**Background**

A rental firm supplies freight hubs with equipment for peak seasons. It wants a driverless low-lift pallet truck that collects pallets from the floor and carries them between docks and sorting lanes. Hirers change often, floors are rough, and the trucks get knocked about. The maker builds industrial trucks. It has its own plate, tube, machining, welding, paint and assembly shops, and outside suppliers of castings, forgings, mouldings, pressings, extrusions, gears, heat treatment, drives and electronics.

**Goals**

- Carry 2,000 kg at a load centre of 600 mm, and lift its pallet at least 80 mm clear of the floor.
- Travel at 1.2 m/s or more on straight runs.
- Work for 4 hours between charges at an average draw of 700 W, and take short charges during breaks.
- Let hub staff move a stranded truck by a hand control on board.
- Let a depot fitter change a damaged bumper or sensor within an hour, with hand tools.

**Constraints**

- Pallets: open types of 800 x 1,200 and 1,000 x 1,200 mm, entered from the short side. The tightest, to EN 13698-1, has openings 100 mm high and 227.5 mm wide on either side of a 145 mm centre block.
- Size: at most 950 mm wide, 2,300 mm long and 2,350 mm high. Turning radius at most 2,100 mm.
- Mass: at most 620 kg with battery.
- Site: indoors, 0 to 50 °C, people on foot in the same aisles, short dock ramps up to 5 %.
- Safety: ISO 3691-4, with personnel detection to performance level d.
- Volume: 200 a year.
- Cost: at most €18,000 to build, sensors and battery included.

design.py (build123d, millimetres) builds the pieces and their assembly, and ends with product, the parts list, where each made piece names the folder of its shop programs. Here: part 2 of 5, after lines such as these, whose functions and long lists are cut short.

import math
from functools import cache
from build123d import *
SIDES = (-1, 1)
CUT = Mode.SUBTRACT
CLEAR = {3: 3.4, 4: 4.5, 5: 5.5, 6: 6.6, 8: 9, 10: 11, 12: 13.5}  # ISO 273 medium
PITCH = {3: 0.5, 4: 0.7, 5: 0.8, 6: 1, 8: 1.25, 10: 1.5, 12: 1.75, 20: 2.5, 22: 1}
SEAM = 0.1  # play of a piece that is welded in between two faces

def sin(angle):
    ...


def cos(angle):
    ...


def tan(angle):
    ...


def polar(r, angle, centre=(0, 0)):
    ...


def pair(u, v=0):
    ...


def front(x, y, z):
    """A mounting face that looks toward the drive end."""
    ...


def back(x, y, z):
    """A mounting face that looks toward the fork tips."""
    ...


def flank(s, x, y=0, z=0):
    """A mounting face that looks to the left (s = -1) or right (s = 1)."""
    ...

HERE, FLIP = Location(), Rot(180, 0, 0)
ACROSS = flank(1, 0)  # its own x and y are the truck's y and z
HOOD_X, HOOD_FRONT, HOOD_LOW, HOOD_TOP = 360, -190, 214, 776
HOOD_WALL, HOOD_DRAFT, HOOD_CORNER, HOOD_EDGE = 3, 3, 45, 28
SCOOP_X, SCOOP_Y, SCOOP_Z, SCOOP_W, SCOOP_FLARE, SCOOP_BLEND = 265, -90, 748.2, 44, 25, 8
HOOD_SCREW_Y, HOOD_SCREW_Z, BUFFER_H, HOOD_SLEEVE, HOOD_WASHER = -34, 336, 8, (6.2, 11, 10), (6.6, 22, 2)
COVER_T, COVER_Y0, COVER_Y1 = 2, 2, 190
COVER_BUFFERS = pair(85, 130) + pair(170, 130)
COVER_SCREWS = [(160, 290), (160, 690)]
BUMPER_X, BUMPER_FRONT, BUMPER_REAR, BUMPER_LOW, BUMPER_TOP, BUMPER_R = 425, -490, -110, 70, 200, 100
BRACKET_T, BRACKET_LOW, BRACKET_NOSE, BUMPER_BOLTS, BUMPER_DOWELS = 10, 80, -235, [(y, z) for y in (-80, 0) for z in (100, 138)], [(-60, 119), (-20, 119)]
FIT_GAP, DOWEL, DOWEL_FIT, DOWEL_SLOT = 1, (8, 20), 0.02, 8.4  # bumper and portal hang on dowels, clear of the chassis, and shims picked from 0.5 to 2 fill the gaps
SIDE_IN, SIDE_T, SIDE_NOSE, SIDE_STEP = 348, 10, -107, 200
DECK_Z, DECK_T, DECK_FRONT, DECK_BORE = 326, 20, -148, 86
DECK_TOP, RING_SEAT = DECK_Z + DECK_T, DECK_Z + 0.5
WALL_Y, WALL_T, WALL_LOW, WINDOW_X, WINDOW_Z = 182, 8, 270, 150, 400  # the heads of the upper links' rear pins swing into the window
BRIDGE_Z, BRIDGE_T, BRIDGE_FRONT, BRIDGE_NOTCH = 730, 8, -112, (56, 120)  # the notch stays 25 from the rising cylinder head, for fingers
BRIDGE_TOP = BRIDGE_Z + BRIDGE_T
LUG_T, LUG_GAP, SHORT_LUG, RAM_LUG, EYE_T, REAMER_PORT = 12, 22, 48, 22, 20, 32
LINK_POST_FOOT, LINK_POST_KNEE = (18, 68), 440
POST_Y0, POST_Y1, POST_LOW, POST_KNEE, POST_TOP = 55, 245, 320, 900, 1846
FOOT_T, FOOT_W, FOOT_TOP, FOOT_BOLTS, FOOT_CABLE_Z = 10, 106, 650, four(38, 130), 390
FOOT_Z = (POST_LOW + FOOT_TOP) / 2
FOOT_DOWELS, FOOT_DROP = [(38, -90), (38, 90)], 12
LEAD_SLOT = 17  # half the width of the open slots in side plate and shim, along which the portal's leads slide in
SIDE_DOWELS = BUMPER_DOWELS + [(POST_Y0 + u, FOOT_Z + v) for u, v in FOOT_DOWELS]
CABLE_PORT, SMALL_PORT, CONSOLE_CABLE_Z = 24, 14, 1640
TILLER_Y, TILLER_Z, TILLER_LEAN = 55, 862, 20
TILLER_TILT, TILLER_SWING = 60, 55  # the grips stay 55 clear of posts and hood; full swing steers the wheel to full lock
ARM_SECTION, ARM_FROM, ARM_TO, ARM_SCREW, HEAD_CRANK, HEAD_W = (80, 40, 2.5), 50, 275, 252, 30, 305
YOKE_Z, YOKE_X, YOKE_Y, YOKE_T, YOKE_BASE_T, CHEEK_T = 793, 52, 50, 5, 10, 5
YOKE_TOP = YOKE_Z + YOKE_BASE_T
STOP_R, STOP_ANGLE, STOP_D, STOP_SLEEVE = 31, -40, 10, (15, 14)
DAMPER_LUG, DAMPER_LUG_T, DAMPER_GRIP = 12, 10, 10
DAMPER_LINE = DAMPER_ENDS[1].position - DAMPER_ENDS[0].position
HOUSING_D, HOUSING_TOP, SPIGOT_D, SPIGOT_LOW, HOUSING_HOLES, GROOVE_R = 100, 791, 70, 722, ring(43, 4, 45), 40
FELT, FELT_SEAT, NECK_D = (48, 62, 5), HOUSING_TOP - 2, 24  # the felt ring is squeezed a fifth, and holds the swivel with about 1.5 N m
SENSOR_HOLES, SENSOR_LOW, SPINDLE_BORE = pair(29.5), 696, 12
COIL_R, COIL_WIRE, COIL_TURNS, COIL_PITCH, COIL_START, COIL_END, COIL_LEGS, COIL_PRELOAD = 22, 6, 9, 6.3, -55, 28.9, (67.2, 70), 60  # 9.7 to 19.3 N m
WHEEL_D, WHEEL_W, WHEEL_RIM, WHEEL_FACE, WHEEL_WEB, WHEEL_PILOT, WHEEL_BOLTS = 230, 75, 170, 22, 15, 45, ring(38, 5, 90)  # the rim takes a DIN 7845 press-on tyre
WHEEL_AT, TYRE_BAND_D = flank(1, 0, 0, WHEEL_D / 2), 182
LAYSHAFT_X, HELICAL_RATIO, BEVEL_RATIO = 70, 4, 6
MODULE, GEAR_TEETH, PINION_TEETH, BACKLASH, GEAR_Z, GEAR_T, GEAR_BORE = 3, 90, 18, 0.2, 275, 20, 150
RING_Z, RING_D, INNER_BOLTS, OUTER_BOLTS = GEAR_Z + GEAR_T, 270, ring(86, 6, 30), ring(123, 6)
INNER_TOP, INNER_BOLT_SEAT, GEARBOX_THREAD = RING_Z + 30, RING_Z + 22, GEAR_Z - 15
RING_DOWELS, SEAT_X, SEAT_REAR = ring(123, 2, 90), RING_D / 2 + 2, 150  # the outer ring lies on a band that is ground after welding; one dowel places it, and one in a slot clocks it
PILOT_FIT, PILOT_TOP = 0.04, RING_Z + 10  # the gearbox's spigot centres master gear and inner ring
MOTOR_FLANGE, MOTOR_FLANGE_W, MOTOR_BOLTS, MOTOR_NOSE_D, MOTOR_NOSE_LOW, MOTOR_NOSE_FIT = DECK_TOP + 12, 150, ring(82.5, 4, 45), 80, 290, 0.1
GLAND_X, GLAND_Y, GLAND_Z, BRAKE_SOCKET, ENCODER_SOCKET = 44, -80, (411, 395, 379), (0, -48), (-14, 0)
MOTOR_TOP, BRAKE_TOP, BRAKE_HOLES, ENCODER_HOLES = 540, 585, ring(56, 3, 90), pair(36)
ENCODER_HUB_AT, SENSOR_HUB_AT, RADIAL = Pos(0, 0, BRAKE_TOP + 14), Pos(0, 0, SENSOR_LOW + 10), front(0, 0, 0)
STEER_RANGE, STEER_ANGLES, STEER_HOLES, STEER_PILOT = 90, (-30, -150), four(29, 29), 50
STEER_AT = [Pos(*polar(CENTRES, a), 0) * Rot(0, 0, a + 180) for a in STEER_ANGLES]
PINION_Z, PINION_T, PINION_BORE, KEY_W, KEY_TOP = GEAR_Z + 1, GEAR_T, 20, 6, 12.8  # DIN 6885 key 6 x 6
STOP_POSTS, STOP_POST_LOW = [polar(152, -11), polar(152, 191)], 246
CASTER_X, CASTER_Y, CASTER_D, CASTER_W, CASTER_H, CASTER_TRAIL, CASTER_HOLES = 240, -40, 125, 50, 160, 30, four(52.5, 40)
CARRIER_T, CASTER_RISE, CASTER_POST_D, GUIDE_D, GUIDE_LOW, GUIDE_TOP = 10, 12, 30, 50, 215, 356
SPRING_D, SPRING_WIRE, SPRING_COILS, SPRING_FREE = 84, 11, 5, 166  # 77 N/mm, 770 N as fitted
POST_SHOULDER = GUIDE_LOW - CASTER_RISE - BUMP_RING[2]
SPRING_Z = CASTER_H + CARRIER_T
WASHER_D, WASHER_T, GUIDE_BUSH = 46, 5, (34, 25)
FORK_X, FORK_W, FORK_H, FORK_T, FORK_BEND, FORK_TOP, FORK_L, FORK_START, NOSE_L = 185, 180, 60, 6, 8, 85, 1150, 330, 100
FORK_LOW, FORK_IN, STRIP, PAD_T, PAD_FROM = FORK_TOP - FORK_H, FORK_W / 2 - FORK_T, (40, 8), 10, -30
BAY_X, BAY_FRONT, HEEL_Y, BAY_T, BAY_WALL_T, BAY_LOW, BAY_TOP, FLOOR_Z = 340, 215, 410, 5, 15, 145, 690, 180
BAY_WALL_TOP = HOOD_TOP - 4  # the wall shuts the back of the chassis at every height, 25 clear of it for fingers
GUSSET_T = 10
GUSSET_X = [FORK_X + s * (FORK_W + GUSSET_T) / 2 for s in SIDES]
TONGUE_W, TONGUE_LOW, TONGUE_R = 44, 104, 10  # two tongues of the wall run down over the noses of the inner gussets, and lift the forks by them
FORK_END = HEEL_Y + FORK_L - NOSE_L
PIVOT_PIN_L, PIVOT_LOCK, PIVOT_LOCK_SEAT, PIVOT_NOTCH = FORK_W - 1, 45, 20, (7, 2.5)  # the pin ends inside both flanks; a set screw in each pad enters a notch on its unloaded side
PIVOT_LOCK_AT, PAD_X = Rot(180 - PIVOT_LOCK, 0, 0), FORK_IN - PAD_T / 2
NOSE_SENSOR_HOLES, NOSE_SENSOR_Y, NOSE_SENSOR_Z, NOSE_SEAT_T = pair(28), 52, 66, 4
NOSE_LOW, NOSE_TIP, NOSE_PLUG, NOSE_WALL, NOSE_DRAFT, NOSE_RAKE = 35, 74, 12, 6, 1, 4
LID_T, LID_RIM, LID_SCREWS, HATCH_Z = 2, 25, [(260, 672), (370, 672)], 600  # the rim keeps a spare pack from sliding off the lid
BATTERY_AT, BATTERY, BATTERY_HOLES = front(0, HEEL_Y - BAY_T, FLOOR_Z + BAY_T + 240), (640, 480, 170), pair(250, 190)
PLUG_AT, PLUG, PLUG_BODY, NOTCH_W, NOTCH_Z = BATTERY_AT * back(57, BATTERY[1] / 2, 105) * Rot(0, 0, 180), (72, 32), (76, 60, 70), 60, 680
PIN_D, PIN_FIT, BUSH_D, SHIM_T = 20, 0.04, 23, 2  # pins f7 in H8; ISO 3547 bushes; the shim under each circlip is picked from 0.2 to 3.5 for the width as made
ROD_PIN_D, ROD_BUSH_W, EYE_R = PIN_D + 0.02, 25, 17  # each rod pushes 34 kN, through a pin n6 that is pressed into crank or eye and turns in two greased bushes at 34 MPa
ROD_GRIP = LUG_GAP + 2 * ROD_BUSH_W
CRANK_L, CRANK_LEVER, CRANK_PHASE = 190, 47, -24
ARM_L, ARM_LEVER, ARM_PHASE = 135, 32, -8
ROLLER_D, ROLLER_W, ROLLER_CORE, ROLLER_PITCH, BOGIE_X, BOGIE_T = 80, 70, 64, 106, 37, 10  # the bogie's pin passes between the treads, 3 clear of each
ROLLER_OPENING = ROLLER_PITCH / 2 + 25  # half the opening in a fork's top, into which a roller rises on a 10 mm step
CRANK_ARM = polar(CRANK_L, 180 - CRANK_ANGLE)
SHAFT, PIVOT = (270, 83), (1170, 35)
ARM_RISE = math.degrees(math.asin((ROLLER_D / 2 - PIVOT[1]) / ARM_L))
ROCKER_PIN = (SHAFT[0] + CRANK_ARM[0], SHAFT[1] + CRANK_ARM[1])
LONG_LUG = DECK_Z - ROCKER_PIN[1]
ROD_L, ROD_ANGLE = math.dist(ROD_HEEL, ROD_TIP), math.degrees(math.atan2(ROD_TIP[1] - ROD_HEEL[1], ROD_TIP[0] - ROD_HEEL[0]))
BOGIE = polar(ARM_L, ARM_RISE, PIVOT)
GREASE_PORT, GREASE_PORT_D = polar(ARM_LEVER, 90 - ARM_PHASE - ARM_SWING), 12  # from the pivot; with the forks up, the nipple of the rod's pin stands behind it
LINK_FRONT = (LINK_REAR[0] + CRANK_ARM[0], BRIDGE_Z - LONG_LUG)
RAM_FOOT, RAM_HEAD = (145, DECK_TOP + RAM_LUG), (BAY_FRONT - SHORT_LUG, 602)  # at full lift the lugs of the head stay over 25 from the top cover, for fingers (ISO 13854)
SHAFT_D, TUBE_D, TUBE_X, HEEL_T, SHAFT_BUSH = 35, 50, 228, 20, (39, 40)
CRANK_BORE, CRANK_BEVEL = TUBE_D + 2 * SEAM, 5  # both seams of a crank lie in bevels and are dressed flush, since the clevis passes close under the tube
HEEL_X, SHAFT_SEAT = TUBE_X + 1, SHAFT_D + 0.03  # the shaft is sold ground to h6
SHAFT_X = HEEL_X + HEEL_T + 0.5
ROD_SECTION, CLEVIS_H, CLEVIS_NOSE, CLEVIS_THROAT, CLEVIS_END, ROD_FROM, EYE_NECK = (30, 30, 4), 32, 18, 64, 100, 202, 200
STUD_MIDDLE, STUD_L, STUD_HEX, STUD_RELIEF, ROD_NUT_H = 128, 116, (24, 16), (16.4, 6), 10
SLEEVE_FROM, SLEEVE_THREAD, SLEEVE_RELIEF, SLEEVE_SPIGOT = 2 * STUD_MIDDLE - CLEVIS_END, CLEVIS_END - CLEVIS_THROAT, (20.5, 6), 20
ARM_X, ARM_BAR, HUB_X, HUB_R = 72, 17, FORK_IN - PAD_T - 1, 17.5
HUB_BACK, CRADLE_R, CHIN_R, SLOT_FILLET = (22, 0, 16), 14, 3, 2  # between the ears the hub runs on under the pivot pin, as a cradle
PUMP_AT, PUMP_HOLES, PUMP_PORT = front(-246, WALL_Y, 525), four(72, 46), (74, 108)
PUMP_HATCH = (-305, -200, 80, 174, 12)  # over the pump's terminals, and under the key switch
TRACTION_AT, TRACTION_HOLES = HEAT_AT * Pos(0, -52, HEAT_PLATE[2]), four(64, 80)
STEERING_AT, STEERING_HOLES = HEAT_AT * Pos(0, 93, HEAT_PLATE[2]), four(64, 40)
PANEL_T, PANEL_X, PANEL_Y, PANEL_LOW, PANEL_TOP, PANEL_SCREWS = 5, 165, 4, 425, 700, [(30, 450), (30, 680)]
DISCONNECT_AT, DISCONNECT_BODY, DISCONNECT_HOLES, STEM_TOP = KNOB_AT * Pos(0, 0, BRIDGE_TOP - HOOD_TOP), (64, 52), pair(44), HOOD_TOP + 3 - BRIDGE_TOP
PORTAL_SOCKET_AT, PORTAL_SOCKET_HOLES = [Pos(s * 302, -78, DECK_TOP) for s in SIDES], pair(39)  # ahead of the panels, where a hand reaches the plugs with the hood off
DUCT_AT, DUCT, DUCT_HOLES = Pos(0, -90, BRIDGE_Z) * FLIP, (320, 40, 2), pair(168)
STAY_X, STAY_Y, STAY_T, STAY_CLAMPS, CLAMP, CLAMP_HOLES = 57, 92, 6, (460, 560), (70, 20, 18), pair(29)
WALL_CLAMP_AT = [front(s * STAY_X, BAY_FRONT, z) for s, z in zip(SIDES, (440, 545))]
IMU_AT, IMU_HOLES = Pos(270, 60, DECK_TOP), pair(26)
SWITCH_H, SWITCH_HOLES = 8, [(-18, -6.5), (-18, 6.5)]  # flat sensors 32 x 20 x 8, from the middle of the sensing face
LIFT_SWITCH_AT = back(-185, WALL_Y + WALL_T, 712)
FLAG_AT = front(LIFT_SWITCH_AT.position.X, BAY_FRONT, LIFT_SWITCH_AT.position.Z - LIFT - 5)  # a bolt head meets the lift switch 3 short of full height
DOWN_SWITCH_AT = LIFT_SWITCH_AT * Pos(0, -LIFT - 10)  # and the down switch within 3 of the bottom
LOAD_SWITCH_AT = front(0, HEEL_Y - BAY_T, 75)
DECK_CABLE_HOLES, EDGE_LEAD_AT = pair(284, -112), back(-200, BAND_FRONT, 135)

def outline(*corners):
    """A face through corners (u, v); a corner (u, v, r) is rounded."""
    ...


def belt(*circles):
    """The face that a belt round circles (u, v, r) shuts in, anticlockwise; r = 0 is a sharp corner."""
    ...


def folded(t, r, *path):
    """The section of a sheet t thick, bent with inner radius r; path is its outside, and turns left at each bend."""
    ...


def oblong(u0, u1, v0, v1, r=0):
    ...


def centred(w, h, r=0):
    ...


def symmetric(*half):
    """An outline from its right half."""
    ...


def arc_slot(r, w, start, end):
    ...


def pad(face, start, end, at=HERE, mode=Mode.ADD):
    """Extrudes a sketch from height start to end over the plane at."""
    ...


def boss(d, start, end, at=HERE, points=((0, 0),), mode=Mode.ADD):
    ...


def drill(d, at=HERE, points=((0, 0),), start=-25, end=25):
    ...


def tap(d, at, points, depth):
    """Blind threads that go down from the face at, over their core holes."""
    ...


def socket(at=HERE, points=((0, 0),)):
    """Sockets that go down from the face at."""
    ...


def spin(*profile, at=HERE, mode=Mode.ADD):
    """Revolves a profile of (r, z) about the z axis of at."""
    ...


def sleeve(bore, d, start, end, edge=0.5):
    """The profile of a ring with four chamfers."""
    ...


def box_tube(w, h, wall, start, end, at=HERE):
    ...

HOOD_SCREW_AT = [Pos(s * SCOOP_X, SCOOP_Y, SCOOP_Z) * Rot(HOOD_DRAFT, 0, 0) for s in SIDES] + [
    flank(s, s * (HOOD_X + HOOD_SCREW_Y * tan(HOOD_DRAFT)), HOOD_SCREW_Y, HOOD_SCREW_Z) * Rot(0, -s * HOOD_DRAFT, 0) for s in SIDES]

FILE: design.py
@cache
def make_tiller_housing():
    seat, r, spigot = 47 / 2 - 0.01, HOUSING_D / 2, SPIGOT_D / 2  # two 6005 bearings
    with BuildPart() as housing:
        spin((seat + 0.5, SPIGOT_LOW), (spigot - 1, SPIGOT_LOW), (spigot, SPIGOT_LOW + 1), (spigot, BRIDGE_TOP), (r, BRIDGE_TOP), (r, HOUSING_TOP - 2), (r - 2, HOUSING_TOP),
             (FELT[1] / 2, HOUSING_TOP), (FELT[1] / 2, FELT_SEAT), (seat + 0.5, FELT_SEAT), (seat, FELT_SEAT - 0.5), (seat, FELT_SEAT - 12), (21, FELT_SEAT - 12),
             (21, SPIGOT_LOW + 12), (seat, SPIGOT_LOW + 12), (seat, SPIGOT_LOW + 0.5))
        pad(arc_slot(GROOVE_R, 10.4, 90 - TILLER_SWING + 0.3, 90 + TILLER_SWING - 0.3), HOUSING_TOP - 6, HOUSING_TOP, mode=CUT)
        tap(6, Pos(0, 0, BRIDGE_TOP) * FLIP, HOUSING_HOLES, 14)
        tap(4, Pos(0, 0, SPIGOT_LOW) * FLIP, SENSOR_HOLES, 11)
    return housing.part


@cache
def make_tiller_spindle():
    bore, top, groove = SPINDLE_BORE / 2, YOKE_TOP, SPIGOT_LOW - 1.4  # DIN 471 groove for 25
    with BuildPart() as spindle:
        spin((bore, SENSOR_LOW), (9.5, SENSOR_LOW), (9.99, SENSOR_LOW + 0.5), (9.99, groove - 3), (12, groove - 3), (12.505, groove - 2.5), (12.505, groove), (11.95, groove), (11.95, groove + 1.3),
             (12.505, groove + 1.3), (12.505, FELT_SEAT), (15.5, FELT_SEAT), (15.5, YOKE_Z), (NECK_D / 2, YOKE_Z), (NECK_D / 2, top - 3), (NECK_D / 2 - 3, top), (bore, top))
    return spindle.part


@cache
def make_tiller_stop_pin():
    """A headed pin with a DIN 471 groove; its origin lies under the head."""
    r, groove = (STOP_D - PIN_FIT) / 2, -2 * YOKE_X - 0.4
    with BuildPart() as pin:
        spin((0, groove - 3.5), (r - 0.6, groove - 3.5), (r, groove - 2.9), (r, groove - 1.1), (4.8, groove - 1.1), (4.8, groove), (r, groove), (r, 0), (7, 0), (7, 2.4), (6.4, 3), (0, 3))
    return pin.part


@cache
def make_spring_arbor():
    half = ARM_SECTION[0] / 2 - 0.5
    with BuildPart() as arbor:
        spin(*sleeve(PIN_D + 0.5, 2 * COIL_R - COIL_WIRE - 4, -half, half))
    return arbor.part


COIL_SWEEP = 360 * COIL_TURNS + COIL_END - COIL_START
COIL_W = COIL_PITCH * COIL_SWEEP / 360
COIL_TIPS = [(-COIL_W / 2, *polar(COIL_LEGS[0], COIL_START - 90, polar(COIL_R, COIL_START))), (COIL_W / 2, *polar(COIL_LEGS[1], COIL_END + 90, polar(COIL_R, COIL_END)))]


@cache
def make_tiller_spring():
    half, wire = COIL_W / 2, COIL_WIRE / 2
    with BuildPart() as spring:
        spin((COIL_R - wire - 0.05, -half - wire - 0.05, 2), (COIL_R + wire + 0.05, -half - wire - 0.05, 2), (COIL_R + wire + 0.05, half + wire + 0.05, 2), (COIL_R - wire - 0.05, half + wire + 0.05, 2), at=ACROSS)
        for tip, angle in zip(COIL_TIPS, (COIL_START, COIL_END)):
            root = Vector(tip[0], *polar(COIL_R, angle))
            boss(COIL_WIRE, 0, (Vector(tip) - root).length, Plane(root, z_dir=Vector(tip) - root).location)
    return spring.part


@cache
def make_damper_lug():
    with BuildPart() as lug:
        pad(belt((0, 0, 7.5), (-8, -DAMPER_LUG, 0), (8, -DAMPER_LUG, 0)), -DAMPER_LUG_T / 2, DAMPER_LUG_T / 2, ACROSS)
        drill(6, ACROSS)
    return lug.part


def damper_eye(z):
    boss(14, 0.2 - DAMPER_GRIP / 2, DAMPER_GRIP / 2 - 0.2, ACROSS, [(0, z)])
    drill(8.05, ACROSS, [(0, z)])


@cache
def make_damper_tube():
    with BuildPart() as tube:
        spin((0, 5), (4, 5), (4, 15), (7.5, 15, 2), (7.5, 135, 2), (3.03, 135), (3.03, 125), (6, 125), (6, 40), (0, 40))
        damper_eye(0)
    return tube.part


@cache
def make_damper_rod():
    with BuildPart() as rod:
        spin((0, 112), (5.97, 112), (5.97, 122), (3, 122), (3, DAMPER_LINE.length - 5), (0, DAMPER_LINE.length - 5))
        damper_eye(DAMPER_LINE.length)
    return rod.part


@cache
def make_tiller_sensor():
    with BuildPart() as sensor:
        spin((11, SENSOR_LOW), (33, SENSOR_LOW), (34, SENSOR_LOW + 1), (34, SPIGOT_LOW), (19, SPIGOT_LOW), (19, 716), (11, 716), (11, 714.1), (15.05, 714.1), (15.05, 697.9), (11, 697.9))
        drill(CLEAR[4], points=SENSOR_HOLES, start=SENSOR_LOW, end=SPIGOT_LOW)
        drill(5, SENSOR_HUB_AT * RADIAL, start=0, end=35)  # way to the set screw
    return sensor.part


# Chassis

def deck_plate():
    top = Pos(0, 0, DECK_TOP)
    with BuildPart() as deck:
        pad(symmetric((SIDE_IN, DECK_FRONT, 40), (SIDE_IN, WALL_Y)), DECK_Z, DECK_TOP)
        drill(DECK_BORE, top)
        drill(10, top, MOTOR_BOLTS)
        drill(CLEAR[8], top, OUTER_BOLTS)
        drill(DOWEL[0] - DOWEL_FIT, top, RING_DOWELS)
        drill(CLEAR[10], top, STOP_POSTS)
        drill(CABLE_PORT, top, DECK_CABLE_HOLES)
        drill(GUIDE_D + 0.5, top, pair(CASTER_X, CASTER_Y))
        for at in STEER_AT:
            drill(STEER_PILOT, top * at)
            drill(8, top * at, STEER_HOLES)
        tap(4, IMU_AT, IMU_HOLES, 8)
        for at in PORTAL_SOCKET_AT:
            tap(4, at, PORTAL_SOCKET_HOLES, 8)
        for at in HOOD_SCREW_AT[2:]:
            tap(6, at * Pos(0, 0, -HOOD_WALL - BUFFER_H + 2), [(0, 0)], 12)
    return deck.part


@cache
def make_deck():
    with BuildPart() as deck:
        add(deck_plate())
        pad(oblong(-SEAT_X, SEAT_X, DECK_FRONT, SEAT_REAR), DECK_Z, RING_SEAT, mode=CUT)
    return deck.part


@cache
def make_side_plate():
    rear = WALL_Y + WALL_T
    with BuildPart() as side:
        pad(outline((COVER_Y0, BRIDGE_Z), (COVER_Y0, SIDE_STEP, 10), (SIDE_NOSE, SIDE_STEP, 10), (SIDE_NOSE, BUMPER_LOW, 10), (rear - 70, BUMPER_LOW, 30), (rear, BUMPER_LOW + 70, 30), (rear, BRIDGE_Z)), -SIDE_T / 2, SIDE_T / 2, ACROSS)
        drill(10, ACROSS, BUMPER_BOLTS)
        drill(10, ACROSS * Pos(POST_Y0, FOOT_Z), FOOT_BOLTS)
        pad(oblong(-FOOT_W, POST_Y0 + LEAD_SLOT, FOOT_CABLE_Z - LEAD_SLOT, FOOT_CABLE_Z + FOOT_DROP + LEAD_SLOT, LEAD_SLOT), -SIDE_T, SIDE_T, ACROSS, CUT)
        drill(6, ACROSS, COVER_SCREWS + PANEL_SCREWS)
        drill(DOWEL[0] - DOWEL_FIT, ACROSS, SIDE_DOWELS)
        drill(REAMER_PORT, ACROSS, [ROCKER_PIN, RAM_FOOT])  # for the bar that reams the lugs in line; that of the upper links passes in front
    return side.part


@cache
def make_bulkhead():
    with BuildPart() as wall:
        pad(symmetric((SIDE_IN, WALL_LOW), (SIDE_IN, BRIDGE_Z), (WINDOW_X, BRIDGE_Z), (WINDOW_X, WINDOW_Z, 20)), -WALL_T, 0, front(0, WALL_Y, 0))
        drill(8, PUMP_AT, PUMP_HOLES)
        drill(6, TRACTION_AT, TRACTION_HOLES)
        drill(6, STEERING_AT, STEERING_HOLES)
        for at in (LIFT_SWITCH_AT, DOWN_SWITCH_AT):
            drill(3, at, SWITCH_HOLES)
    return wall.part


@cache
def make_bridge():
    x, rear, top = SIDE_IN + SIDE_T / 2, WALL_Y + WALL_T, Pos(0, TILLER_Y, BRIDGE_TOP)
    ear = (SCOOP_X + 22, BRIDGE_FRONT, 15), (SCOOP_X + 45, COVER_Y0, 15)
    with BuildPart() as bridge:
        pad(symmetric(*ear, (x, COVER_Y0), (x, rear), (BRIDGE_NOTCH[0], rear), (*BRIDGE_NOTCH, 12)), BRIDGE_Z, BRIDGE_TOP)
        drill(SPIGOT_D + 0.4, top)
        drill(CLEAR[6], top, HOUSING_HOLES)
        pad(oblong(*PUMP_HATCH), BRIDGE_Z, BRIDGE_TOP, mode=CUT)
        pad(oblong(-DISCONNECT_BODY[0] / 2 - 2, DISCONNECT_BODY[0] / 2 + 2, -DISCONNECT_BODY[1] / 2 - 18, DISCONNECT_BODY[1] / 2 + 2, 4), -BRIDGE_T, 0, DISCONNECT_AT, CUT)
        drill(5, DISCONNECT_AT, DISCONNECT_HOLES)
        drill(4, DUCT_AT, DUCT_HOLES)
        drill(8, Pos(0, 0, BRIDGE_TOP), COVER_BUFFERS)
        for at in HOOD_SCREW_AT[:2]:
            drill(6, at)
    return bridge.part


@cache
def make_long_lug():
    with BuildPart() as lug:
        pad(belt((0, 0, 22), (40, LONG_LUG, 0), (-40, LONG_LUG, 0)), -LUG_T / 2, LUG_T / 2, ACROSS)
        drill(PIN_D, ACROSS)
    return lug.part


@cache
def make_link_post():
    """Carries an upper link's pin, as a beam from deck to bridge; its foot stands back from the ring's screw."""
    (y, z), (toe, heel) = LINK_FRONT, LINK_POST_FOOT
    with BuildPart() as post:
        pad(outline((toe, DECK_TOP), (heel, DECK_TOP), (heel, LINK_POST_KNEE, 60), (y + 40, BRIDGE_Z), (y - 40, BRIDGE_Z), (y - 25, z - 20, 40), (toe, LINK_POST_KNEE, 60)), -LUG_T / 2, LUG_T / 2, ACROSS)
        drill(PIN_D, ACROSS, [LINK_FRONT])
    return post.part


def standing_lug(high):
    with BuildPart() as lug:
        pad(belt((0, 0, 20), (-35, -high, 0), (35, -high, 0)), -LUG_T / 2, LUG_T / 2, ACROSS)
        drill(PIN_D, ACROSS)
    return lug.part


@cache
def make_short_lug():
    return standing_lug(SHORT_LUG)


@cache
def make_cylinder_lug():
    return standing_lug(RAM_LUG)


@cache
def make_cable_stay():
    """Stands behind the motor, and carries the clamps at the fixed ends of the cable loops."""
    half, neck, top = CLAMP[0] / 2, STAY_CLAMPS[0] - 14, STAY_CLAMPS[1] + 12
    with BuildPart() as stay:
        pad(outline((-7, DECK_TOP), (half, DECK_TOP), (half, top, 6), (-half, top, 6), (-half, neck, 6)), -STAY_T / 2, STAY_T / 2, front(0, 0, 0))
        for z in STAY_CLAMPS:
            drill(5, front(0, 0, z), CLAMP_HOLES)
    return stay.part


# Casters

@cache
def make_caster_guide():
    r, seat, deep = GUIDE_D / 2, GUIDE_BUSH[0] / 2, GUIDE_BUSH[1]  # ISO 3547 bushes 30 x 34 x 25
    with BuildPart() as guide:
        spin((seat + 0.5, GUIDE_LOW), (r - 1, GUIDE_LOW), (r, GUIDE_LOW + 1), (r, DECK_Z - 14), (30, DECK_Z - 9), (30, DECK_Z), (r, DECK_Z), (r, GUIDE_TOP - 1), (r - 1, GUIDE_TOP), (seat + 0.5, GUIDE_TOP),
             (seat, GUIDE_TOP - 0.5), (seat, GUIDE_TOP - deep), (seat - 1, GUIDE_TOP - deep - 1), (seat - 1, GUIDE_LOW + deep + 1), (seat, GUIDE_LOW + deep), (seat, GUIDE_LOW + 0.5))
    return guide.part


@cache
def make_caster_post():
    r, shoulder, top = CASTER_POST_D / 2 - 0.03, POST_SHOULDER, GUIDE_TOP
    with BuildPart() as post:
        spin((0, CASTER_H + 1), (12, CASTER_H + 1), (12.5, CASTER_H + 1.5), (12.5, SPRING_Z), (20, SPRING_Z), (20, shoulder), (r, shoulder), (r, top - 1), (r - 1, top), (0, top))
        tap(10, Pos(0, 0, top), [(0, 0)], 18)
    return post.part


@cache
def make_caster_carrier():
    with BuildPart() as carrier:
        pad(oblong(-70, SIDE_IN - CASTER_X - 1, -56, 56, 8), CASTER_H, SPRING_Z)  # its outer edge runs along the side plate, so that it can't turn
        drill(25.4, Pos(0, 0, SPRING_Z))
        drill(10, Pos(0, 0, SPRING_Z), CASTER_HOLES)
    return carrier.part


@cache
def make_caster_spring():
    with BuildPart() as spring:
        boss(SPRING_D, 0, DECK_Z - SPRING_Z)
        drill(SPRING_D - 2 * SPRING_WIRE, start=0, end=DECK_Z)
    return spring.part


@cache
def make_end_washer():
    with BuildPart() as washer:
        boss(WASHER_D, 0, WASHER_T)
        drill(CLEAR[10])
    return washer.part


@cache
def make_caster_plate():
    with BuildPart() as plate:
        pad(centred(135, 110, 12), CASTER_H - 6, CASTER_H)
        spin((12, 143), (45, 143), (45, CASTER_H - 6), (20, CASTER_H - 6), (20, 148), (12, 148))
        drill(CLEAR[10], Pos(0, 0, CASTER_H), CASTER_HOLES)
    return plate.part


@cache
def make_caster_fork():
    axle, inner = (CASTER_TRAIL, CASTER_D / 2), CASTER_W / 2 + 2
    with BuildPart() as fork:
        spin((0, 133), (48, 133), (48, 142.95, 4), (11.95, 142.95), (11.95, 148.05), (19, 148.05), (19, 153), (0, 153))
        for s in SIDES:
            pad(belt((*axle, 17), (34, 136, 0), (-34, 136, 0)), -2.5, 2.5, flank(1, s * (inner + 2.5)))
        boss(15, -inner - 1, inner + 1, ACROSS, [axle])
        boss(22, inner, inner + 11, ACROSS, [axle])
        boss(22, -inner - 11, -inner, ACROSS, [axle])
    return fork.part


@cache
def make_caster_wheel():
    r, w = CASTER_D / 2, CASTER_W / 2
    with BuildPart() as wheel:
        spin((7.53, -w - 1.9), (18, -w - 1.9), (22, -10), (44, -10), (48, -w), (r, -w, 6), (r, w, 6), (48, w), (44, 10), (22, 10), (18, w + 1.9), (7.53, w + 1.9))
    return wheel.part


# Drive and steering unit

def toothed(teeth):
    """An involute wheel of 20 degrees with a tooth on +x."""
    pitch, root, tip = MODULE * teeth / 2, MODULE * (teeth / 2 - 1.25), MODULE * (teeth / 2 + 1)
    base, involute = pitch * cos(20), lambda a: math.degrees(math.tan(a) - a)
    half = lambda r: 90 / teeth - math.degrees(BACKLASH / 2 / pitch) + involute(math.radians(20)) - involute(math.acos(min(base / r, 1)))
    start = max(base, root + 0.35 * MODULE)
    radii = [start + (tip - start) * f for f in (0, 0.15, 0.4, 0.7, 1)]
    edges = []
    for k in range(teeth):
        a, b = 360 * k / teeth, 360 * (k + 1) / teeth
        up, down = ([Vector(*polar(r, a + s * half(r))) for r in radii] for s in (-1, 1))
        gap = [down[0], Vector(*polar(root, a + half(start) + math.degrees(0.1 * MODULE / root))), Vector(*polar(root, b - half(start) - math.degrees(0.1 * MODULE / root))), Vector(*polar(start, b - half(start)))]
        edges += [Edge.make_spline(up), Edge.make_three_point_arc(up[-1], Vector(*polar(tip, a)), down[-1]), Edge.make_spline(down[::-1]), *map(Edge.make_line, gap, gap[1:])]
    return Face(Wire(edges))


def key(start, end):
    """A DIN 6885 key on a 20 mm shaft."""
    pad(oblong(0, KEY_TOP - 0.3, 0.01 - KEY_W / 2, KEY_W / 2 - 0.01), start, end)


def keyway(start, end):
    pad(oblong(0, KEY_TOP, -KEY_W / 2, KEY_W / 2), start, end, mode=CUT)


@cache
def make_master_gear():
    with BuildPart() as gear:
        pad(toothed(GEAR_TEETH), 0, GEAR_T)
        spin((0, 0), (GEAR_BORE / 2 + 1, 0), (GEAR_BORE / 2, 1), (GEAR_BORE / 2, GEAR_T - 1), (GEAR_BORE / 2 + 1, GEAR_T), (0, GEAR_T), mode=CUT)
        drill(CLEAR[8], points=INNER_BOLTS)
    return gear.part


@cache
def make_pinion():
    r = PINION_BORE / 2
    with BuildPart() as pinion:
        pad(toothed(PINION_TEETH), 0, PINION_T)
        spin((0, 0), (r + 0.5, 0), (r, 0.5), (r, PINION_T - 0.5), (r + 0.5, PINION_T), (0, PINION_T), mode=CUT)
        keyway(0, PINION_T)
    return pinion.part


@cache
def make_steering_stop():
    h = DECK_Z - STOP_POST_LOW
    with BuildPart() as stop:
        spin((0, 0), (9, 0), (10, 1), (10, h - 0.5), (9.5, h), (0, h))
        tap(10, Pos(0, 0, h), [(0, 0)], 18)
    return stop.part


def steering_case(*profile):
    """A flanged case on the deck, round its output shaft; the play of its pilot sets the backlash."""
    with BuildPart() as case:
        pad(centred(76, 76, 9), DECK_TOP, DECK_TOP + 10)
        spin((0, DECK_Z + 4), (STEER_PILOT / 2 - 1, DECK_Z + 4), (STEER_PILOT / 2 - 0.25, DECK_Z + 5), (STEER_PILOT / 2 - 0.25, DECK_TOP + 5), (33, DECK_TOP + 5), *profile)
        drill(25.06, start=DECK_Z, end=DECK_TOP + 20)
        drill(40, start=DECK_TOP + 20, end=DECK_TOP + 30)
        drill(CLEAR[8], Pos(0, 0, DECK_TOP), STEER_HOLES)
        socket(Pos(0, 0, profile[-1][1]))
    return case.part


@cache
def make_steering_motor():
    return steering_case((33, 440), (32, 442), (32, 560), (28, 562), (28, 596, 4), (0, 596))


@cache
def make_steering_encoder():
    return steering_case((33, 380), (29, 382), (29, 425, 4), (0, 425))


@cache
def make_steering_shaft():
    r, low, shoulder = PINION_BORE / 2 - 0.01, PINION_Z + 1, PINION_Z + PINION_T
    with BuildPart() as shaft:
        spin((0, low), (r - 0.5, low), (r, low + 0.5), (r, shoulder), (12.5, shoulder), (12.5, DECK_TOP + 20.1), (19.5, DECK_TOP + 20.1), (19.5, DECK_TOP + 29.9), (0, DECK_TOP + 29.9))
        key(low + 1, shoulder - 1)
        drill(8, start=low, end=low + 19)
    return shaft.part


def gearbox_input(play=0):
    """The input pinion hangs on the motor's shaft, and has no bearing of its own."""
    top = PILOT_TOP if play else 288
    spin((0, 244 - play), (13.5 + play, 244 - play), (13.5 + play, 258 - play), (18 + play, 262 - play), (18 + play, top), (0, top))


def gearbox_layshaft(play=0):
    r = LAYSHAFT_X - 14.5 + play
    spin((0, 172 - play), (11.2 + play, 172 - play), (14.4 + play, 196), (11 + play / 20, 198), (11 + play / 20, 244 - play), (r, 244 - play), (r, 258 + play), (10 + play / 20, 258 + play), (10 + play / 20, 268), (0, 268), at=Pos(LAYSHAFT_X, 0, 0))


def gearbox_axle(play=0):
    axle = 20 + play / 20
    spin((0, 38), (axle, 38), (axle, 47 - play), (80 + play, 47 - play), (80 + play, 55 + play), (58, 58 + play), (axle, 58 + play), (axle, 108), (0, 108), at=WHEEL_AT)


@cache
def make_gearbox_case():
    pilot, seat = (GEAR_BORE - PILOT_FIT) / 2, MOTOR_NOSE_D / 2
    with BuildPart() as case:
        pad(belt((0, 0, 98), (LAYSHAFT_X, 0, 66)), 237, GEAR_Z)
        spin((0, GEAR_Z), (pilot, GEAR_Z), (pilot, PILOT_TOP - 2), (pilot - 1, PILOT_TOP - 1), (0, PILOT_TOP - 1))
        pad(oblong(41, 100, -42, 42, 20), 150, 240)
        spin((0, 41), (90, 41, 5), (90, 78, 15), (45, 118, 15), (0, 118), at=WHEEL_AT)
        pad(oblong(-10, 10, 90, 162, 4), STOP_POST_LOW + 2, GEAR_Z - 5)  # dog for the steering stops
        drill(8, points=INNER_BOLTS, start=GEARBOX_THREAD, end=GEAR_Z)
        spin((0, MOTOR_NOSE_LOW - 2), (seat, MOTOR_NOSE_LOW - 2), (seat, PILOT_TOP - 2), (seat + 1, PILOT_TOP - 1), (0, PILOT_TOP - 1), mode=CUT)
        add([gearbox_room(shape) for shape in (gearbox_input, gearbox_layshaft, gearbox_axle)], mode=CUT)
    return case.part


def gearbox_room(shape):
    with BuildPart() as room:
        shape(1.2)
    return room.part


@cache
def make_gearbox_input():
    with BuildPart() as pinion:
        gearbox_input()
        drill(19.98, start=266, end=288)
        keyway(266, 288)
    return pinion.part


@cache
def make_gearbox_layshaft():
    with BuildPart() as shaft:
        gearbox_layshaft()
    return shaft.part


@cache
def make_gearbox_axle():
    with BuildPart() as axle:
        gearbox_axle()
        spin((0, 10), (WHEEL_PILOT / 2 - 1, 10), (WHEEL_PILOT / 2 - 0.03, 11), (WHEEL_PILOT / 2 - 0.03, WHEEL_FACE), (52, WHEEL_FACE), (52, 39), (0, 39), at=WHEEL_AT)
        drill(12, WHEEL_AT, WHEEL_BOLTS, WHEEL_FACE, 39)
    return axle.part


@cache
def make_wheel_centre():
    w, r, bore, inner, web = WHEEL_W / 2, WHEEL_RIM / 2, WHEEL_PILOT / 2, WHEEL_RIM / 2 - 11, WHEEL_FACE - WHEEL_WEB
    with BuildPart() as centre:
        spin((bore + 0.5, web), (inner - 6, web), (inner - 2, web - 4), (inner, -w), (r - 1, -w), (r, 3 - w), (r, w - 3), (r - 1, w), (inner, w), (inner - 1, WHEEL_FACE + 4), (inner - 5, WHEEL_FACE), (bore + 1, WHEEL_FACE), (bore, WHEEL_FACE - 1), (bore, web + 0.5))
        drill(CLEAR[12], points=WHEEL_BOLTS)
    return centre.part


def tread(core, d, w, edge):
    with BuildPart() as tyre:
        spin((core / 2, -w / 2), (d / 2, -w / 2, edge), (d / 2, w / 2, edge), (core / 2, w / 2))
    return tyre.part


@cache
def make_drive_tyre():
    return tread(TYRE_BAND_D, WHEEL_D, WHEEL_W, 8)


@cache
def make_tyre_band():
    with BuildPart() as band:
        spin(*sleeve(WHEEL_RIM - 0.04, TYRE_BAND_D, -WHEEL_W / 2, WHEEL_W / 2))  # sold 0.2 under the rim, and drawn as pressed on
    return band.part


def race(side):
    """The line between the rings of the slewing bearing, round its balls."""
    r, z = 100 + 0.03 * side, (RING_Z + DECK_Z) / 2
    return (r, z - 6), (r + 6, z), (r, z + 6)


@cache
def make_slewing_inner():
    with BuildPart() as inner:
        spin((GEAR_BORE / 2, RING_Z), (99.97, RING_Z), *race(-1), (99.97, INNER_TOP), (GEAR_BORE / 2, INNER_TOP))
        drill(CLEAR[8], points=INNER_BOLTS, start=RING_Z, end=INNER_TOP)
        drill(15, points=INNER_BOLTS, start=INNER_BOLT_SEAT, end=INNER_TOP)
    return inner.part


@cache
def make_slewing_outer():
    with BuildPart() as outer:
        spin((100.03, RING_Z + 3), *race(1), (100.03, RING_SEAT), (RING_D / 2, RING_SEAT), (RING_D / 2, RING_Z + 3))
        drill(8, points=OUTER_BOLTS, start=RING_Z, end=RING_SEAT)
        placing, clocking = (Vector(p) for p in RING_DOWELS)
        drill(DOWEL[0] + DOWEL_FIT, Pos(placing), start=RING_Z, end=RING_SEAT)
        pad(belt(*[(p.X, p.Y, (DOWEL[0] + DOWEL_FIT) / 2) for s in SIDES for p in [clocking + clocking.normalized() * s]]), RING_Z, RING_SEAT, mode=CUT)
    return outer.part


@cache
def make_traction_stator():
    nose = (MOTOR_NOSE_D - MOTOR_NOSE_FIT) / 2
    fins = [p for z in range(385, 510, 14) for p in ((73, z), (69, z + 2), (69, z + 6), (73, z + 8))]
    with BuildPart() as stator:
        pad(centred(MOTOR_FLANGE_W, MOTOR_FLANGE_W, 16), DECK_TOP, MOTOR_FLANGE)
        drill(130, start=DECK_TOP, end=MOTOR_FLANGE)
        spin((12.53, MOTOR_NOSE_LOW), (nose - 1, MOTOR_NOSE_LOW), (nose, MOTOR_NOSE_LOW + 1), (nose, DECK_TOP), (73, DECK_TOP), *fins, (73, MOTOR_TOP, 4),
             (12.53, MOTOR_TOP), (12.53, 524), (62, 524), (62, 500), (45.4, 500), (45.4, 380), (62, 380), (62, 350), (12.53, 350))
        pad(oblong(-32, 32, -95, -60, 6), GLAND_Z[-1] - 13, GLAND_Z[0] + 13)
        boss(15, 30, GLAND_X, ACROSS, [(GLAND_Y, z) for z in GLAND_Z])
        drill(CLEAR[10], points=MOTOR_BOLTS, start=DECK_TOP, end=MOTOR_FLANGE)
        drill(6, points=BRAKE_HOLES, start=MOTOR_TOP - 13, end=MOTOR_TOP)
    return stator.part


@cache
def make_traction_rotor():
    with BuildPart() as rotor:
        spin((0, 266), (9.5, 266), (10, 266.5), (10, 288), (12.5, 288), (12.5, 350.1), (16, 350.1), (16, 380), (45, 380), (45, 500), (16, 500), (16, 523.9), (12.5, 523.9), (12.5, MOTOR_TOP + 3),
             (10, MOTOR_TOP + 3), (10, MOTOR_TOP + 22), (5, MOTOR_TOP + 22), (5, BRAKE_TOP + 25), (0, BRAKE_TOP + 25))
        key(268, 286)
        key(MOTOR_TOP + 5, MOTOR_TOP + 19)
    return rotor.part


@cache
def make_brake():
    with BuildPart() as brake:
        spin((17, MOTOR_TOP), (63.5, MOTOR_TOP), (63.5, BRAKE_TOP, 3), (17, BRAKE_TOP), (17, MOTOR_TOP + 13.1), (49, MOTOR_TOP + 13.1), (49, MOTOR_TOP + 4.9), (17, MOTOR_TOP + 4.9))
        drill(CLEAR[6], points=BRAKE_HOLES, start=MOTOR_TOP, end=BRAKE_TOP)
        drill(4, points=ENCODER_HOLES, start=BRAKE_TOP - 9, end=BRAKE_TOP)
        socket(Pos(0, 0, BRAKE_TOP), [BRAKE_SOCKET])
    return brake.part


@cache
def make_brake_disc():
    with BuildPart() as disc:
        spin((9.99, MOTOR_TOP + 3), (16, MOTOR_TOP + 3), (16, MOTOR_TOP + 5), (48, MOTOR_TOP + 5), (48, MOTOR_TOP + 13), (16, MOTOR_TOP + 13), (16, MOTOR_TOP + 21), (9.99, MOTOR_TOP + 21))
        keyway(MOTOR_TOP, BRAKE_TOP)
    return disc.part


@cache
def make_traction_encoder():
    with BuildPart() as encoder:
        pad(centred(84, 16, 7), BRAKE_TOP, BRAKE_TOP + 4)
        spin((0, BRAKE_TOP), (29, BRAKE_TOP), (29, BRAKE_TOP + 36, 3), (0, BRAKE_TOP + 36))
        drill(12, start=BRAKE_TOP, end=BRAKE_TOP + 28)
        drill(20.06, start=BRAKE_TOP + 2.9, end=BRAKE_TOP + 25.1)
        drill(CLEAR[4], Pos(0, 0, BRAKE_TOP), ENCODER_HOLES)
        socket(Pos(0, 0, BRAKE_TOP + 36), [ENCODER_SOCKET])
        drill(5, ENCODER_HUB_AT * RADIAL, start=0, end=30)  # way to the set screw
    return encoder.part

# Lift frame and forks

@cache
def make_fork():
    w, low, lobe, y = FORK_W / 2, FORK_LOW, PIVOT[1] - 19, PIVOT[0]
    with BuildPart() as fork:
        pad(folded(FORK_T, FORK_BEND, (w, 0), (w, FORK_TOP), (-w, FORK_TOP), (-w, 0)), -FORK_END, -FORK_START, front(0, 0, 0))
        pad(outline((FORK_START, FORK_TOP), (FORK_START, low), (y - 80, low, 40), (y - 22, lobe, 40), (y + 22, lobe, 40), (y + 80, low, 40), (FORK_END - 130, low, 80), (FORK_END - 40, NOSE_LOW, 80), (FORK_END, NOSE_LOW), (FORK_END, FORK_TOP)), -w, w, ACROSS, Mode.INTERSECT)
        pad(oblong(-44, 44, y - 28, y + 32, 12), FORK_TOP - FORK_T, FORK_TOP, mode=CUT)
        pad(oblong(-44, 44, BOGIE[0] - ROLLER_OPENING, BOGIE[0] + ROLLER_OPENING, 12), FORK_TOP - FORK_T, FORK_TOP, mode=CUT)
        drill(PIN_D, ACROSS, [PIVOT], -w, w)
        drill(GREASE_PORT_D, ACROSS * Pos(*PIVOT), [GREASE_PORT], -w, w)
    return fork.part


@cache
def make_fork_strip():
    """The bottom flange of a fork, from its root to the pivot."""
    with BuildPart() as strip:
        pad(oblong(-STRIP[0] / 2, STRIP[0] / 2, FORK_START, PIVOT[0] + PAD_FROM), FORK_LOW, FORK_LOW + STRIP[1])
    return strip.part


@cache
def make_pivot_pad():
    low, strip = -17, FORK_LOW - PIVOT[1]
    slope = [(-(PIVOT_LOCK_SEAT + z * cos(PIVOT_LOCK)) / sin(PIVOT_LOCK), z) for z in (strip, low)]  # square to the set screw
    with BuildPart() as plate:
        pad(outline((PAD_FROM, strip), *slope, (34, low, 5), (44, 0, 20), (44, 34, 5), (PAD_FROM, 34, 5)), -PAD_T / 2, PAD_T / 2, ACROSS)
        drill(PIN_D, ACROSS)
        drill(GREASE_PORT_D, ACROSS, [GREASE_PORT])
        drill(5, PIVOT_LOCK_AT, start=0)
    return plate.part


@cache
def nose_body(inset):
    """The nose and its plug as a solid, inset from the outer skin."""
    lean, rake = ((FORK_TOP - NOSE_LOW) * tan(angle) for angle in (NOSE_DRAFT, NOSE_RAKE))
    section = lambda half, top, r: symmetric((half - inset, NOSE_LOW), (half - inset - lean, top - inset, r - inset))
    between = lambda y0, y1, slope: outline((y0, NOSE_LOW), (y1, NOSE_LOW), (y1 - rake, FORK_TOP + 1), (y0 + slope, FORK_TOP + 1))
    with BuildPart() as point:
        loft([back(0, y, 0) * section(half, top, FORK_T + FORK_BEND) for y, half, top in ((0, FORK_W / 2, FORK_TOP), (NOSE_L / 2, FORK_W / 2 - 7, FORK_TOP - 3), (NOSE_L, 64, NOSE_TIP))])
        pad(between(inset, NOSE_L - inset, lean), -FORK_W, FORK_W, ACROSS, Mode.INTERSECT)
        fillet([e for e in point.faces().sort_by(Axis.Y)[-1].edges() if e.center().Z > NOSE_LOW + 1], 9 - inset)
    with BuildPart() as body:
        pad(section(FORK_IN - 0.5, FORK_TOP - FORK_T - 0.5, FORK_BEND), -2 * NOSE_PLUG, 20, back(0, 0, 0))
        pad(between(-NOSE_PLUG - inset, 20, rake), -FORK_W, FORK_W, ACROSS, Mode.INTERSECT)
        add(point.part)
    return body.part


def fork_nose_casting():
    """A steel shoe, open underneath; the sensor lies 15 behind its point."""
    seat = Pos(0, NOSE_SENSOR_Y, NOSE_SENSOR_Z)
    with BuildPart() as wells:
        for p in NOSE_SENSOR_HOLES:
            spin((0, 0), (8, 0), (8.5, 20), (0, 20), at=seat * Pos(*p))
        add(nose_body(0), mode=Mode.INTERSECT)
    with BuildPart() as nose:
        add(nose_body(0))
        add(nose_body(NOSE_WALL), mode=CUT)
        add(wells.part)
        for p in NOSE_SENSOR_HOLES:
            spin((0, NOSE_SEAT_T), (4.5, NOSE_SEAT_T), (5, 20), (0, 20), at=seat * Pos(*p), mode=CUT)
        pad(symmetric((45, NOSE_LOW), (43, NOSE_SENSOR_Z - 2, 5)), NOSE_L - 14, NOSE_L, back(0, 0, 0), CUT)
    return nose.part


@cache
def make_fork_nose():
    with BuildPart() as nose:
        add(fork_nose_casting())
        drill(CLEAR[4], Pos(0, NOSE_SENSOR_Y, NOSE_SENSOR_Z), NOSE_SENSOR_HOLES)
    return nose.part


@cache
def make_fork_sensor():
    with BuildPart() as sensor:
        pad(oblong(-40, 40, -26, 33, 8), -24, 0)
        drill(4, points=NOSE_SENSOR_HOLES, start=-9, end=0)
        socket(front(0, -26, -12))
    return sensor.part


@cache
def make_bay_shell():
    between = FORK_X - FORK_W / 2 - SEAM
    with BuildPart() as shell:
        pad(folded(BAY_T, BAY_T, (BAY_X, BAY_FRONT), (BAY_X, HEEL_Y), (-BAY_X, HEEL_Y), (-BAY_X, BAY_FRONT)), 0, BAY_TOP)
        pad(symmetric((between, 45, 8), (between, FORK_TOP), (FORK_X + FORK_W / 2, FORK_TOP), (BAY_X - 25, BAY_LOW), (BAY_X, BAY_LOW), (BAY_X, BAY_TOP)), 0, HEEL_Y, back(0, 0, 0), Mode.INTERSECT)
        with BuildSketch(ACROSS * Pos((BAY_FRONT + HEEL_Y) / 2, 0)):
            with Locations((0, 310)), GridLocations(0, 24, 1, 6):
                SlotOverall(100, 9, rotation=30)
            with Locations((0, HATCH_Z)):
                SlotOverall(100, 32)
        extrude(amount=BAY_X, both=True, mode=CUT)
        drill(5, ACROSS, LID_SCREWS, -BAY_X, BAY_X)
        drill(CLEAR[8], BATTERY_AT, BATTERY_HOLES)
        drill(3, LOAD_SWITCH_AT, SWITCH_HOLES)
        drill(12, LOAD_SWITCH_AT)  # the load switch sees the pallet through it
    return shell.part


@cache
def make_bay_wall():
    x, face = BAY_X - BAY_T - SEAM, front(0, BAY_FRONT, 0)
    inner, outer = (GUSSET_X[0] + s * TONGUE_W / 2 for s in SIDES)
    tongue = (inner, FLOOR_Z, TONGUE_R), (inner, TONGUE_LOW, TONGUE_R), (outer, TONGUE_LOW, TONGUE_R), (outer, FLOOR_Z, TONGUE_R)
    with BuildPart() as wall:
        pad(symmetric(*tongue, (x, FLOOR_Z), (x, BAY_WALL_TOP, 30)), -BAY_WALL_T, 0, face)
        pad(oblong(-NOTCH_W / 2, NOTCH_W / 2, NOTCH_Z, HOOD_TOP + 20, 12), -BAY_WALL_T, 0, face * Pos(PLUG_AT.position.X, 0), CUT)  # the battery leads lift out with their plug
        drill(10, FLAG_AT)
        for at in WALL_CLAMP_AT:
            drill(5, at, CLAMP_HOLES)
    return wall.part


@cache
def make_bay_floor():
    x = BAY_X - BAY_T - SEAM
    with BuildPart() as floor:
        pad(symmetric((x, BAY_FRONT + BAY_WALL_T), (x, HEEL_Y - BAY_T, BAY_T + 1)), FLOOR_Z, FLOOR_Z + BAY_T)
        drill(30, Pos(0, (BAY_FRONT + HEEL_Y) / 2, FLOOR_Z), pair(290))
    return floor.part


@cache
def make_bay_lid():
    x, top, root = BAY_X + LID_T, BAY_TOP + 2 * LID_T, HEEL_Y - 2 * LID_T
    with BuildPart() as lid:
        pad(folded(LID_T, LID_T, (x, top - 36), (x, top), (-x, top), (-x, top - 36)), BAY_FRONT + BAY_WALL_T + 2, root, back(0, 0, 0))
        pad(folded(LID_T, LID_T, (root - 10, top - LID_T), (HEEL_Y, top - LID_T), (HEEL_Y, top + LID_RIM)), 20 - x, x - 20, ACROSS)
        drill(CLEAR[5], ACROSS, LID_SCREWS, -x, x)
        pad(centred(PLUG_BODY[0] + 6, PLUG_BODY[1] + 6, 6), 0, PLUG_BODY[2], PLUG_AT, CUT)
    return lid.part


@cache
def make_heel_plate():
    nose, rear, low, step = BAY_FRONT + BAY_WALL_T, HEEL_Y - BAY_T, SHAFT[1] - 41, FORK_START - 1
    with BuildPart() as heel:
        pad(outline((nose, FLOOR_Z), (nose, low, 40), (step, low, 25), (step, FORK_TOP), (rear, FORK_TOP), (rear, FLOOR_Z)), -HEEL_T / 2, HEEL_T / 2, ACROSS)
        drill(SHAFT_SEAT, ACROSS, [SHAFT])
    return heel.part


@cache
def make_fork_gusset():
    """Laps a fork's flank and ties it to floor, wall and back of the bay; it passes over the cross tube, and ends 10 above the fork's lower edge."""
    nose, rear, low, over, behind = BAY_FRONT + BAY_WALL_T, HEEL_Y - BAY_T, FORK_LOW + 10, SHAFT[1] + 31, SHAFT[0] + 32
    with BuildPart() as gusset:
        pad(outline((nose, FLOOR_Z), (nose, over), (behind, over, 30), (behind, low + 30), (FORK_START - 8, low), (rear, low), (rear, FLOOR_Z)), -GUSSET_T / 2, GUSSET_T / 2, ACROSS)
    return gusset.part


# Lift linkage

def bell_crank_blank():
    lever = polar(CRANK_LEVER, CRANK_PHASE - 90)
    with BuildPart() as crank:
        pad(belt((0, 0, 38), (*CRANK_ARM, 22), (*lever, 18)), -EYE_T / 2, EYE_T / 2, ACROSS)
        drill(CRANK_BORE, ACROSS)
        drill(BUSH_D, ACROSS, [CRANK_ARM])
        drill(PIN_D, ACROSS, [lever])
    return crank.part


@cache
def make_bell_crank():
    r = CRANK_BORE / 2
    with BuildPart() as crank:
        add(bell_crank_blank())
        for s in SIDES:
            spin((0, -CRANK_BEVEL), (r, -CRANK_BEVEL), (r + CRANK_BEVEL, 0), (0, 0), at=flank(s, s * EYE_T / 2), mode=CUT)
    return crank.part


@cache
def make_cross_tube():
    r, bore, seat, floor = TUBE_D / 2, 18, SHAFT_BUSH[0] / 2, TUBE_X - SHAFT_BUSH[1]  # ISO 3547 bushes 35 x 39 x 40
    end = (bore, floor - seat + bore), (seat, floor), (seat, TUBE_X - 0.5), (seat + 0.5, TUBE_X), (r - 0.5, TUBE_X), (r, TUBE_X - 0.5)
    with BuildPart() as tube:
        spin(*end, *[(u, -v) for u, v in end[::-1]])
    return tube.part


@cache
def make_cross_shaft():
    with BuildPart() as shaft:
        spin((0, -SHAFT_X), (SHAFT_D / 2 - 1, -SHAFT_X), (SHAFT_D / 2, 1 - SHAFT_X), (SHAFT_D / 2, SHAFT_X - 1), (SHAFT_D / 2 - 1, SHAFT_X), (0, SHAFT_X))
        for end in (HERE, FLIP):
            tap(10, end * Pos(0, 0, SHAFT_X), [(0, 0)], 18)
    return shaft.part


@cache
def make_upper_link():
    with BuildPart() as link:
        pad(belt((0, 0, 21), (CRANK_L, 0, 21)), -EYE_T / 2, EYE_T / 2, ACROSS)
        drill(BUSH_D, ACROSS, [(0, 0), (CRANK_L, 0)])
    return link.part


@cache
def make_clevis():
    with BuildPart() as clevis:
        pad(oblong(-ROD_GRIP / 2, ROD_GRIP / 2, -CLEVIS_NOSE, CLEVIS_END), -CLEVIS_H / 2, CLEVIS_H / 2)
        pad(oblong(-LUG_GAP / 2, LUG_GAP / 2, -2 * CLEVIS_NOSE, CLEVIS_THROAT, 8.5), -CLEVIS_H, CLEVIS_H, mode=CUT)
        drill(BUSH_D, ACROSS, start=-ROD_GRIP, end=ROD_GRIP)
        drill(20, back(0, 0, 0), start=CLEVIS_THROAT - 10, end=CLEVIS_END)
    return clevis.part


@cache
def make_rod_stud():
    """Its origin lies in the middle of its hexagon."""
    tip, flats, relief = STUD_L / 2, STUD_HEX[1] / 2, STUD_RELIEF[0] / 2
    with BuildPart() as stud:
        pad(hexagon(STUD_HEX[0]), -flats, flats)
        for end in (HERE, FLIP):
            spin((0, flats), (relief, flats), (relief, flats + STUD_RELIEF[1]), (10, flats + STUD_RELIEF[1]), (10, tip - 1.7), (8.3, tip), (0, tip), at=end)
    return stud.part


@cache
def make_rod_sleeve():
    """Welded into the push rod; its origin lies in the face that the lock nut bears on."""
    r, collar, spigot = ROD_SECTION[0] / 2, ROD_FROM - SLEEVE_FROM, ROD_SECTION[0] / 2 - ROD_SECTION[2] - 0.2
    core, relief, floor, end = (20 - PITCH[20]) / 2, SLEEVE_RELIEF[0] / 2, SLEEVE_THREAD + SLEEVE_RELIEF[1], collar + SLEEVE_SPIGOT
    with BuildPart() as nut:
        spin((10, 0), (r - 0.5, 0), (r, 0.5), (r, collar), (spigot, collar), (spigot, end - 1), (spigot - 1, end), (core, end), (core, floor), (relief, floor), (relief, SLEEVE_THREAD), (10, SLEEVE_THREAD))
    return nut.part


@cache
def make_push_rod():
    with BuildPart() as rod:
        box_tube(*ROD_SECTION, ROD_FROM, ROD_L - EYE_NECK)
    return rod.part


@cache
def make_rod_eye():
    tang = ROD_SECTION[1] / 2 - ROD_SECTION[2] - 0.5
    with BuildPart() as eye:
        pad(outline((-EYE_NECK - 30, -tang), (-EYE_NECK, -tang), (-EYE_NECK, -14), (0, -8.5), (0, 8.5), (-EYE_NECK, 14), (-EYE_NECK, tang), (-EYE_NECK - 30, tang)), -EYE_T / 2, EYE_T / 2, ACROSS)
        boss(2 * EYE_R, -EYE_T / 2, EYE_T / 2, ACROSS)
        drill(PIN_D, ACROSS)
    return eye.part


ARM_EYE = polar(ARM_LEVER, 90 - ARM_PHASE - ARM_RISE)


def roller_arm_casting():
    eye, inside, bar = ARM_EYE, BOGIE_X + BOGIE_T + 1, ARM_X - ARM_BAR / 2
    with BuildPart() as slot:  # room for the pivot pin, and for the rod's eye and neck
        pad(outline((-36, -39, 4), (-15, -6, 2), (-7, -CRADLE_R, 13), (CRADLE_R, -CRADLE_R, 13), (CRADLE_R, 19, 10), (38, 60, 4), (-36, 60, 4)), -LUG_GAP / 2, LUG_GAP / 2, ACROSS)
        fillet(slot.edges().filter_by(Plane.YZ), SLOT_FILLET)
    with BuildPart() as arm:
        pad(belt((0, 0, HUB_R), HUB_BACK), -HUB_X, HUB_X, ACROSS)
        for s in SIDES:
            pad(belt((0, 0, HUB_R - 0.5), (40, 0, 21), (ARM_L, 0, 18), (40, 0, 21)), -ARM_BAR / 2, ARM_BAR / 2, flank(1, s * bar))
            boss(32, s * inside, s * bar, ACROSS, [(ARM_L, 0)])
        pad(belt((*eye, EYE_R), (eye[0] - EYE_R + CHIN_R, -CRADLE_R, CHIN_R), (0, 0, HUB_R), HUB_BACK), -ROD_GRIP / 2, ROD_GRIP / 2, ACROSS)
        add(slot.part, mode=CUT)
    return arm.part
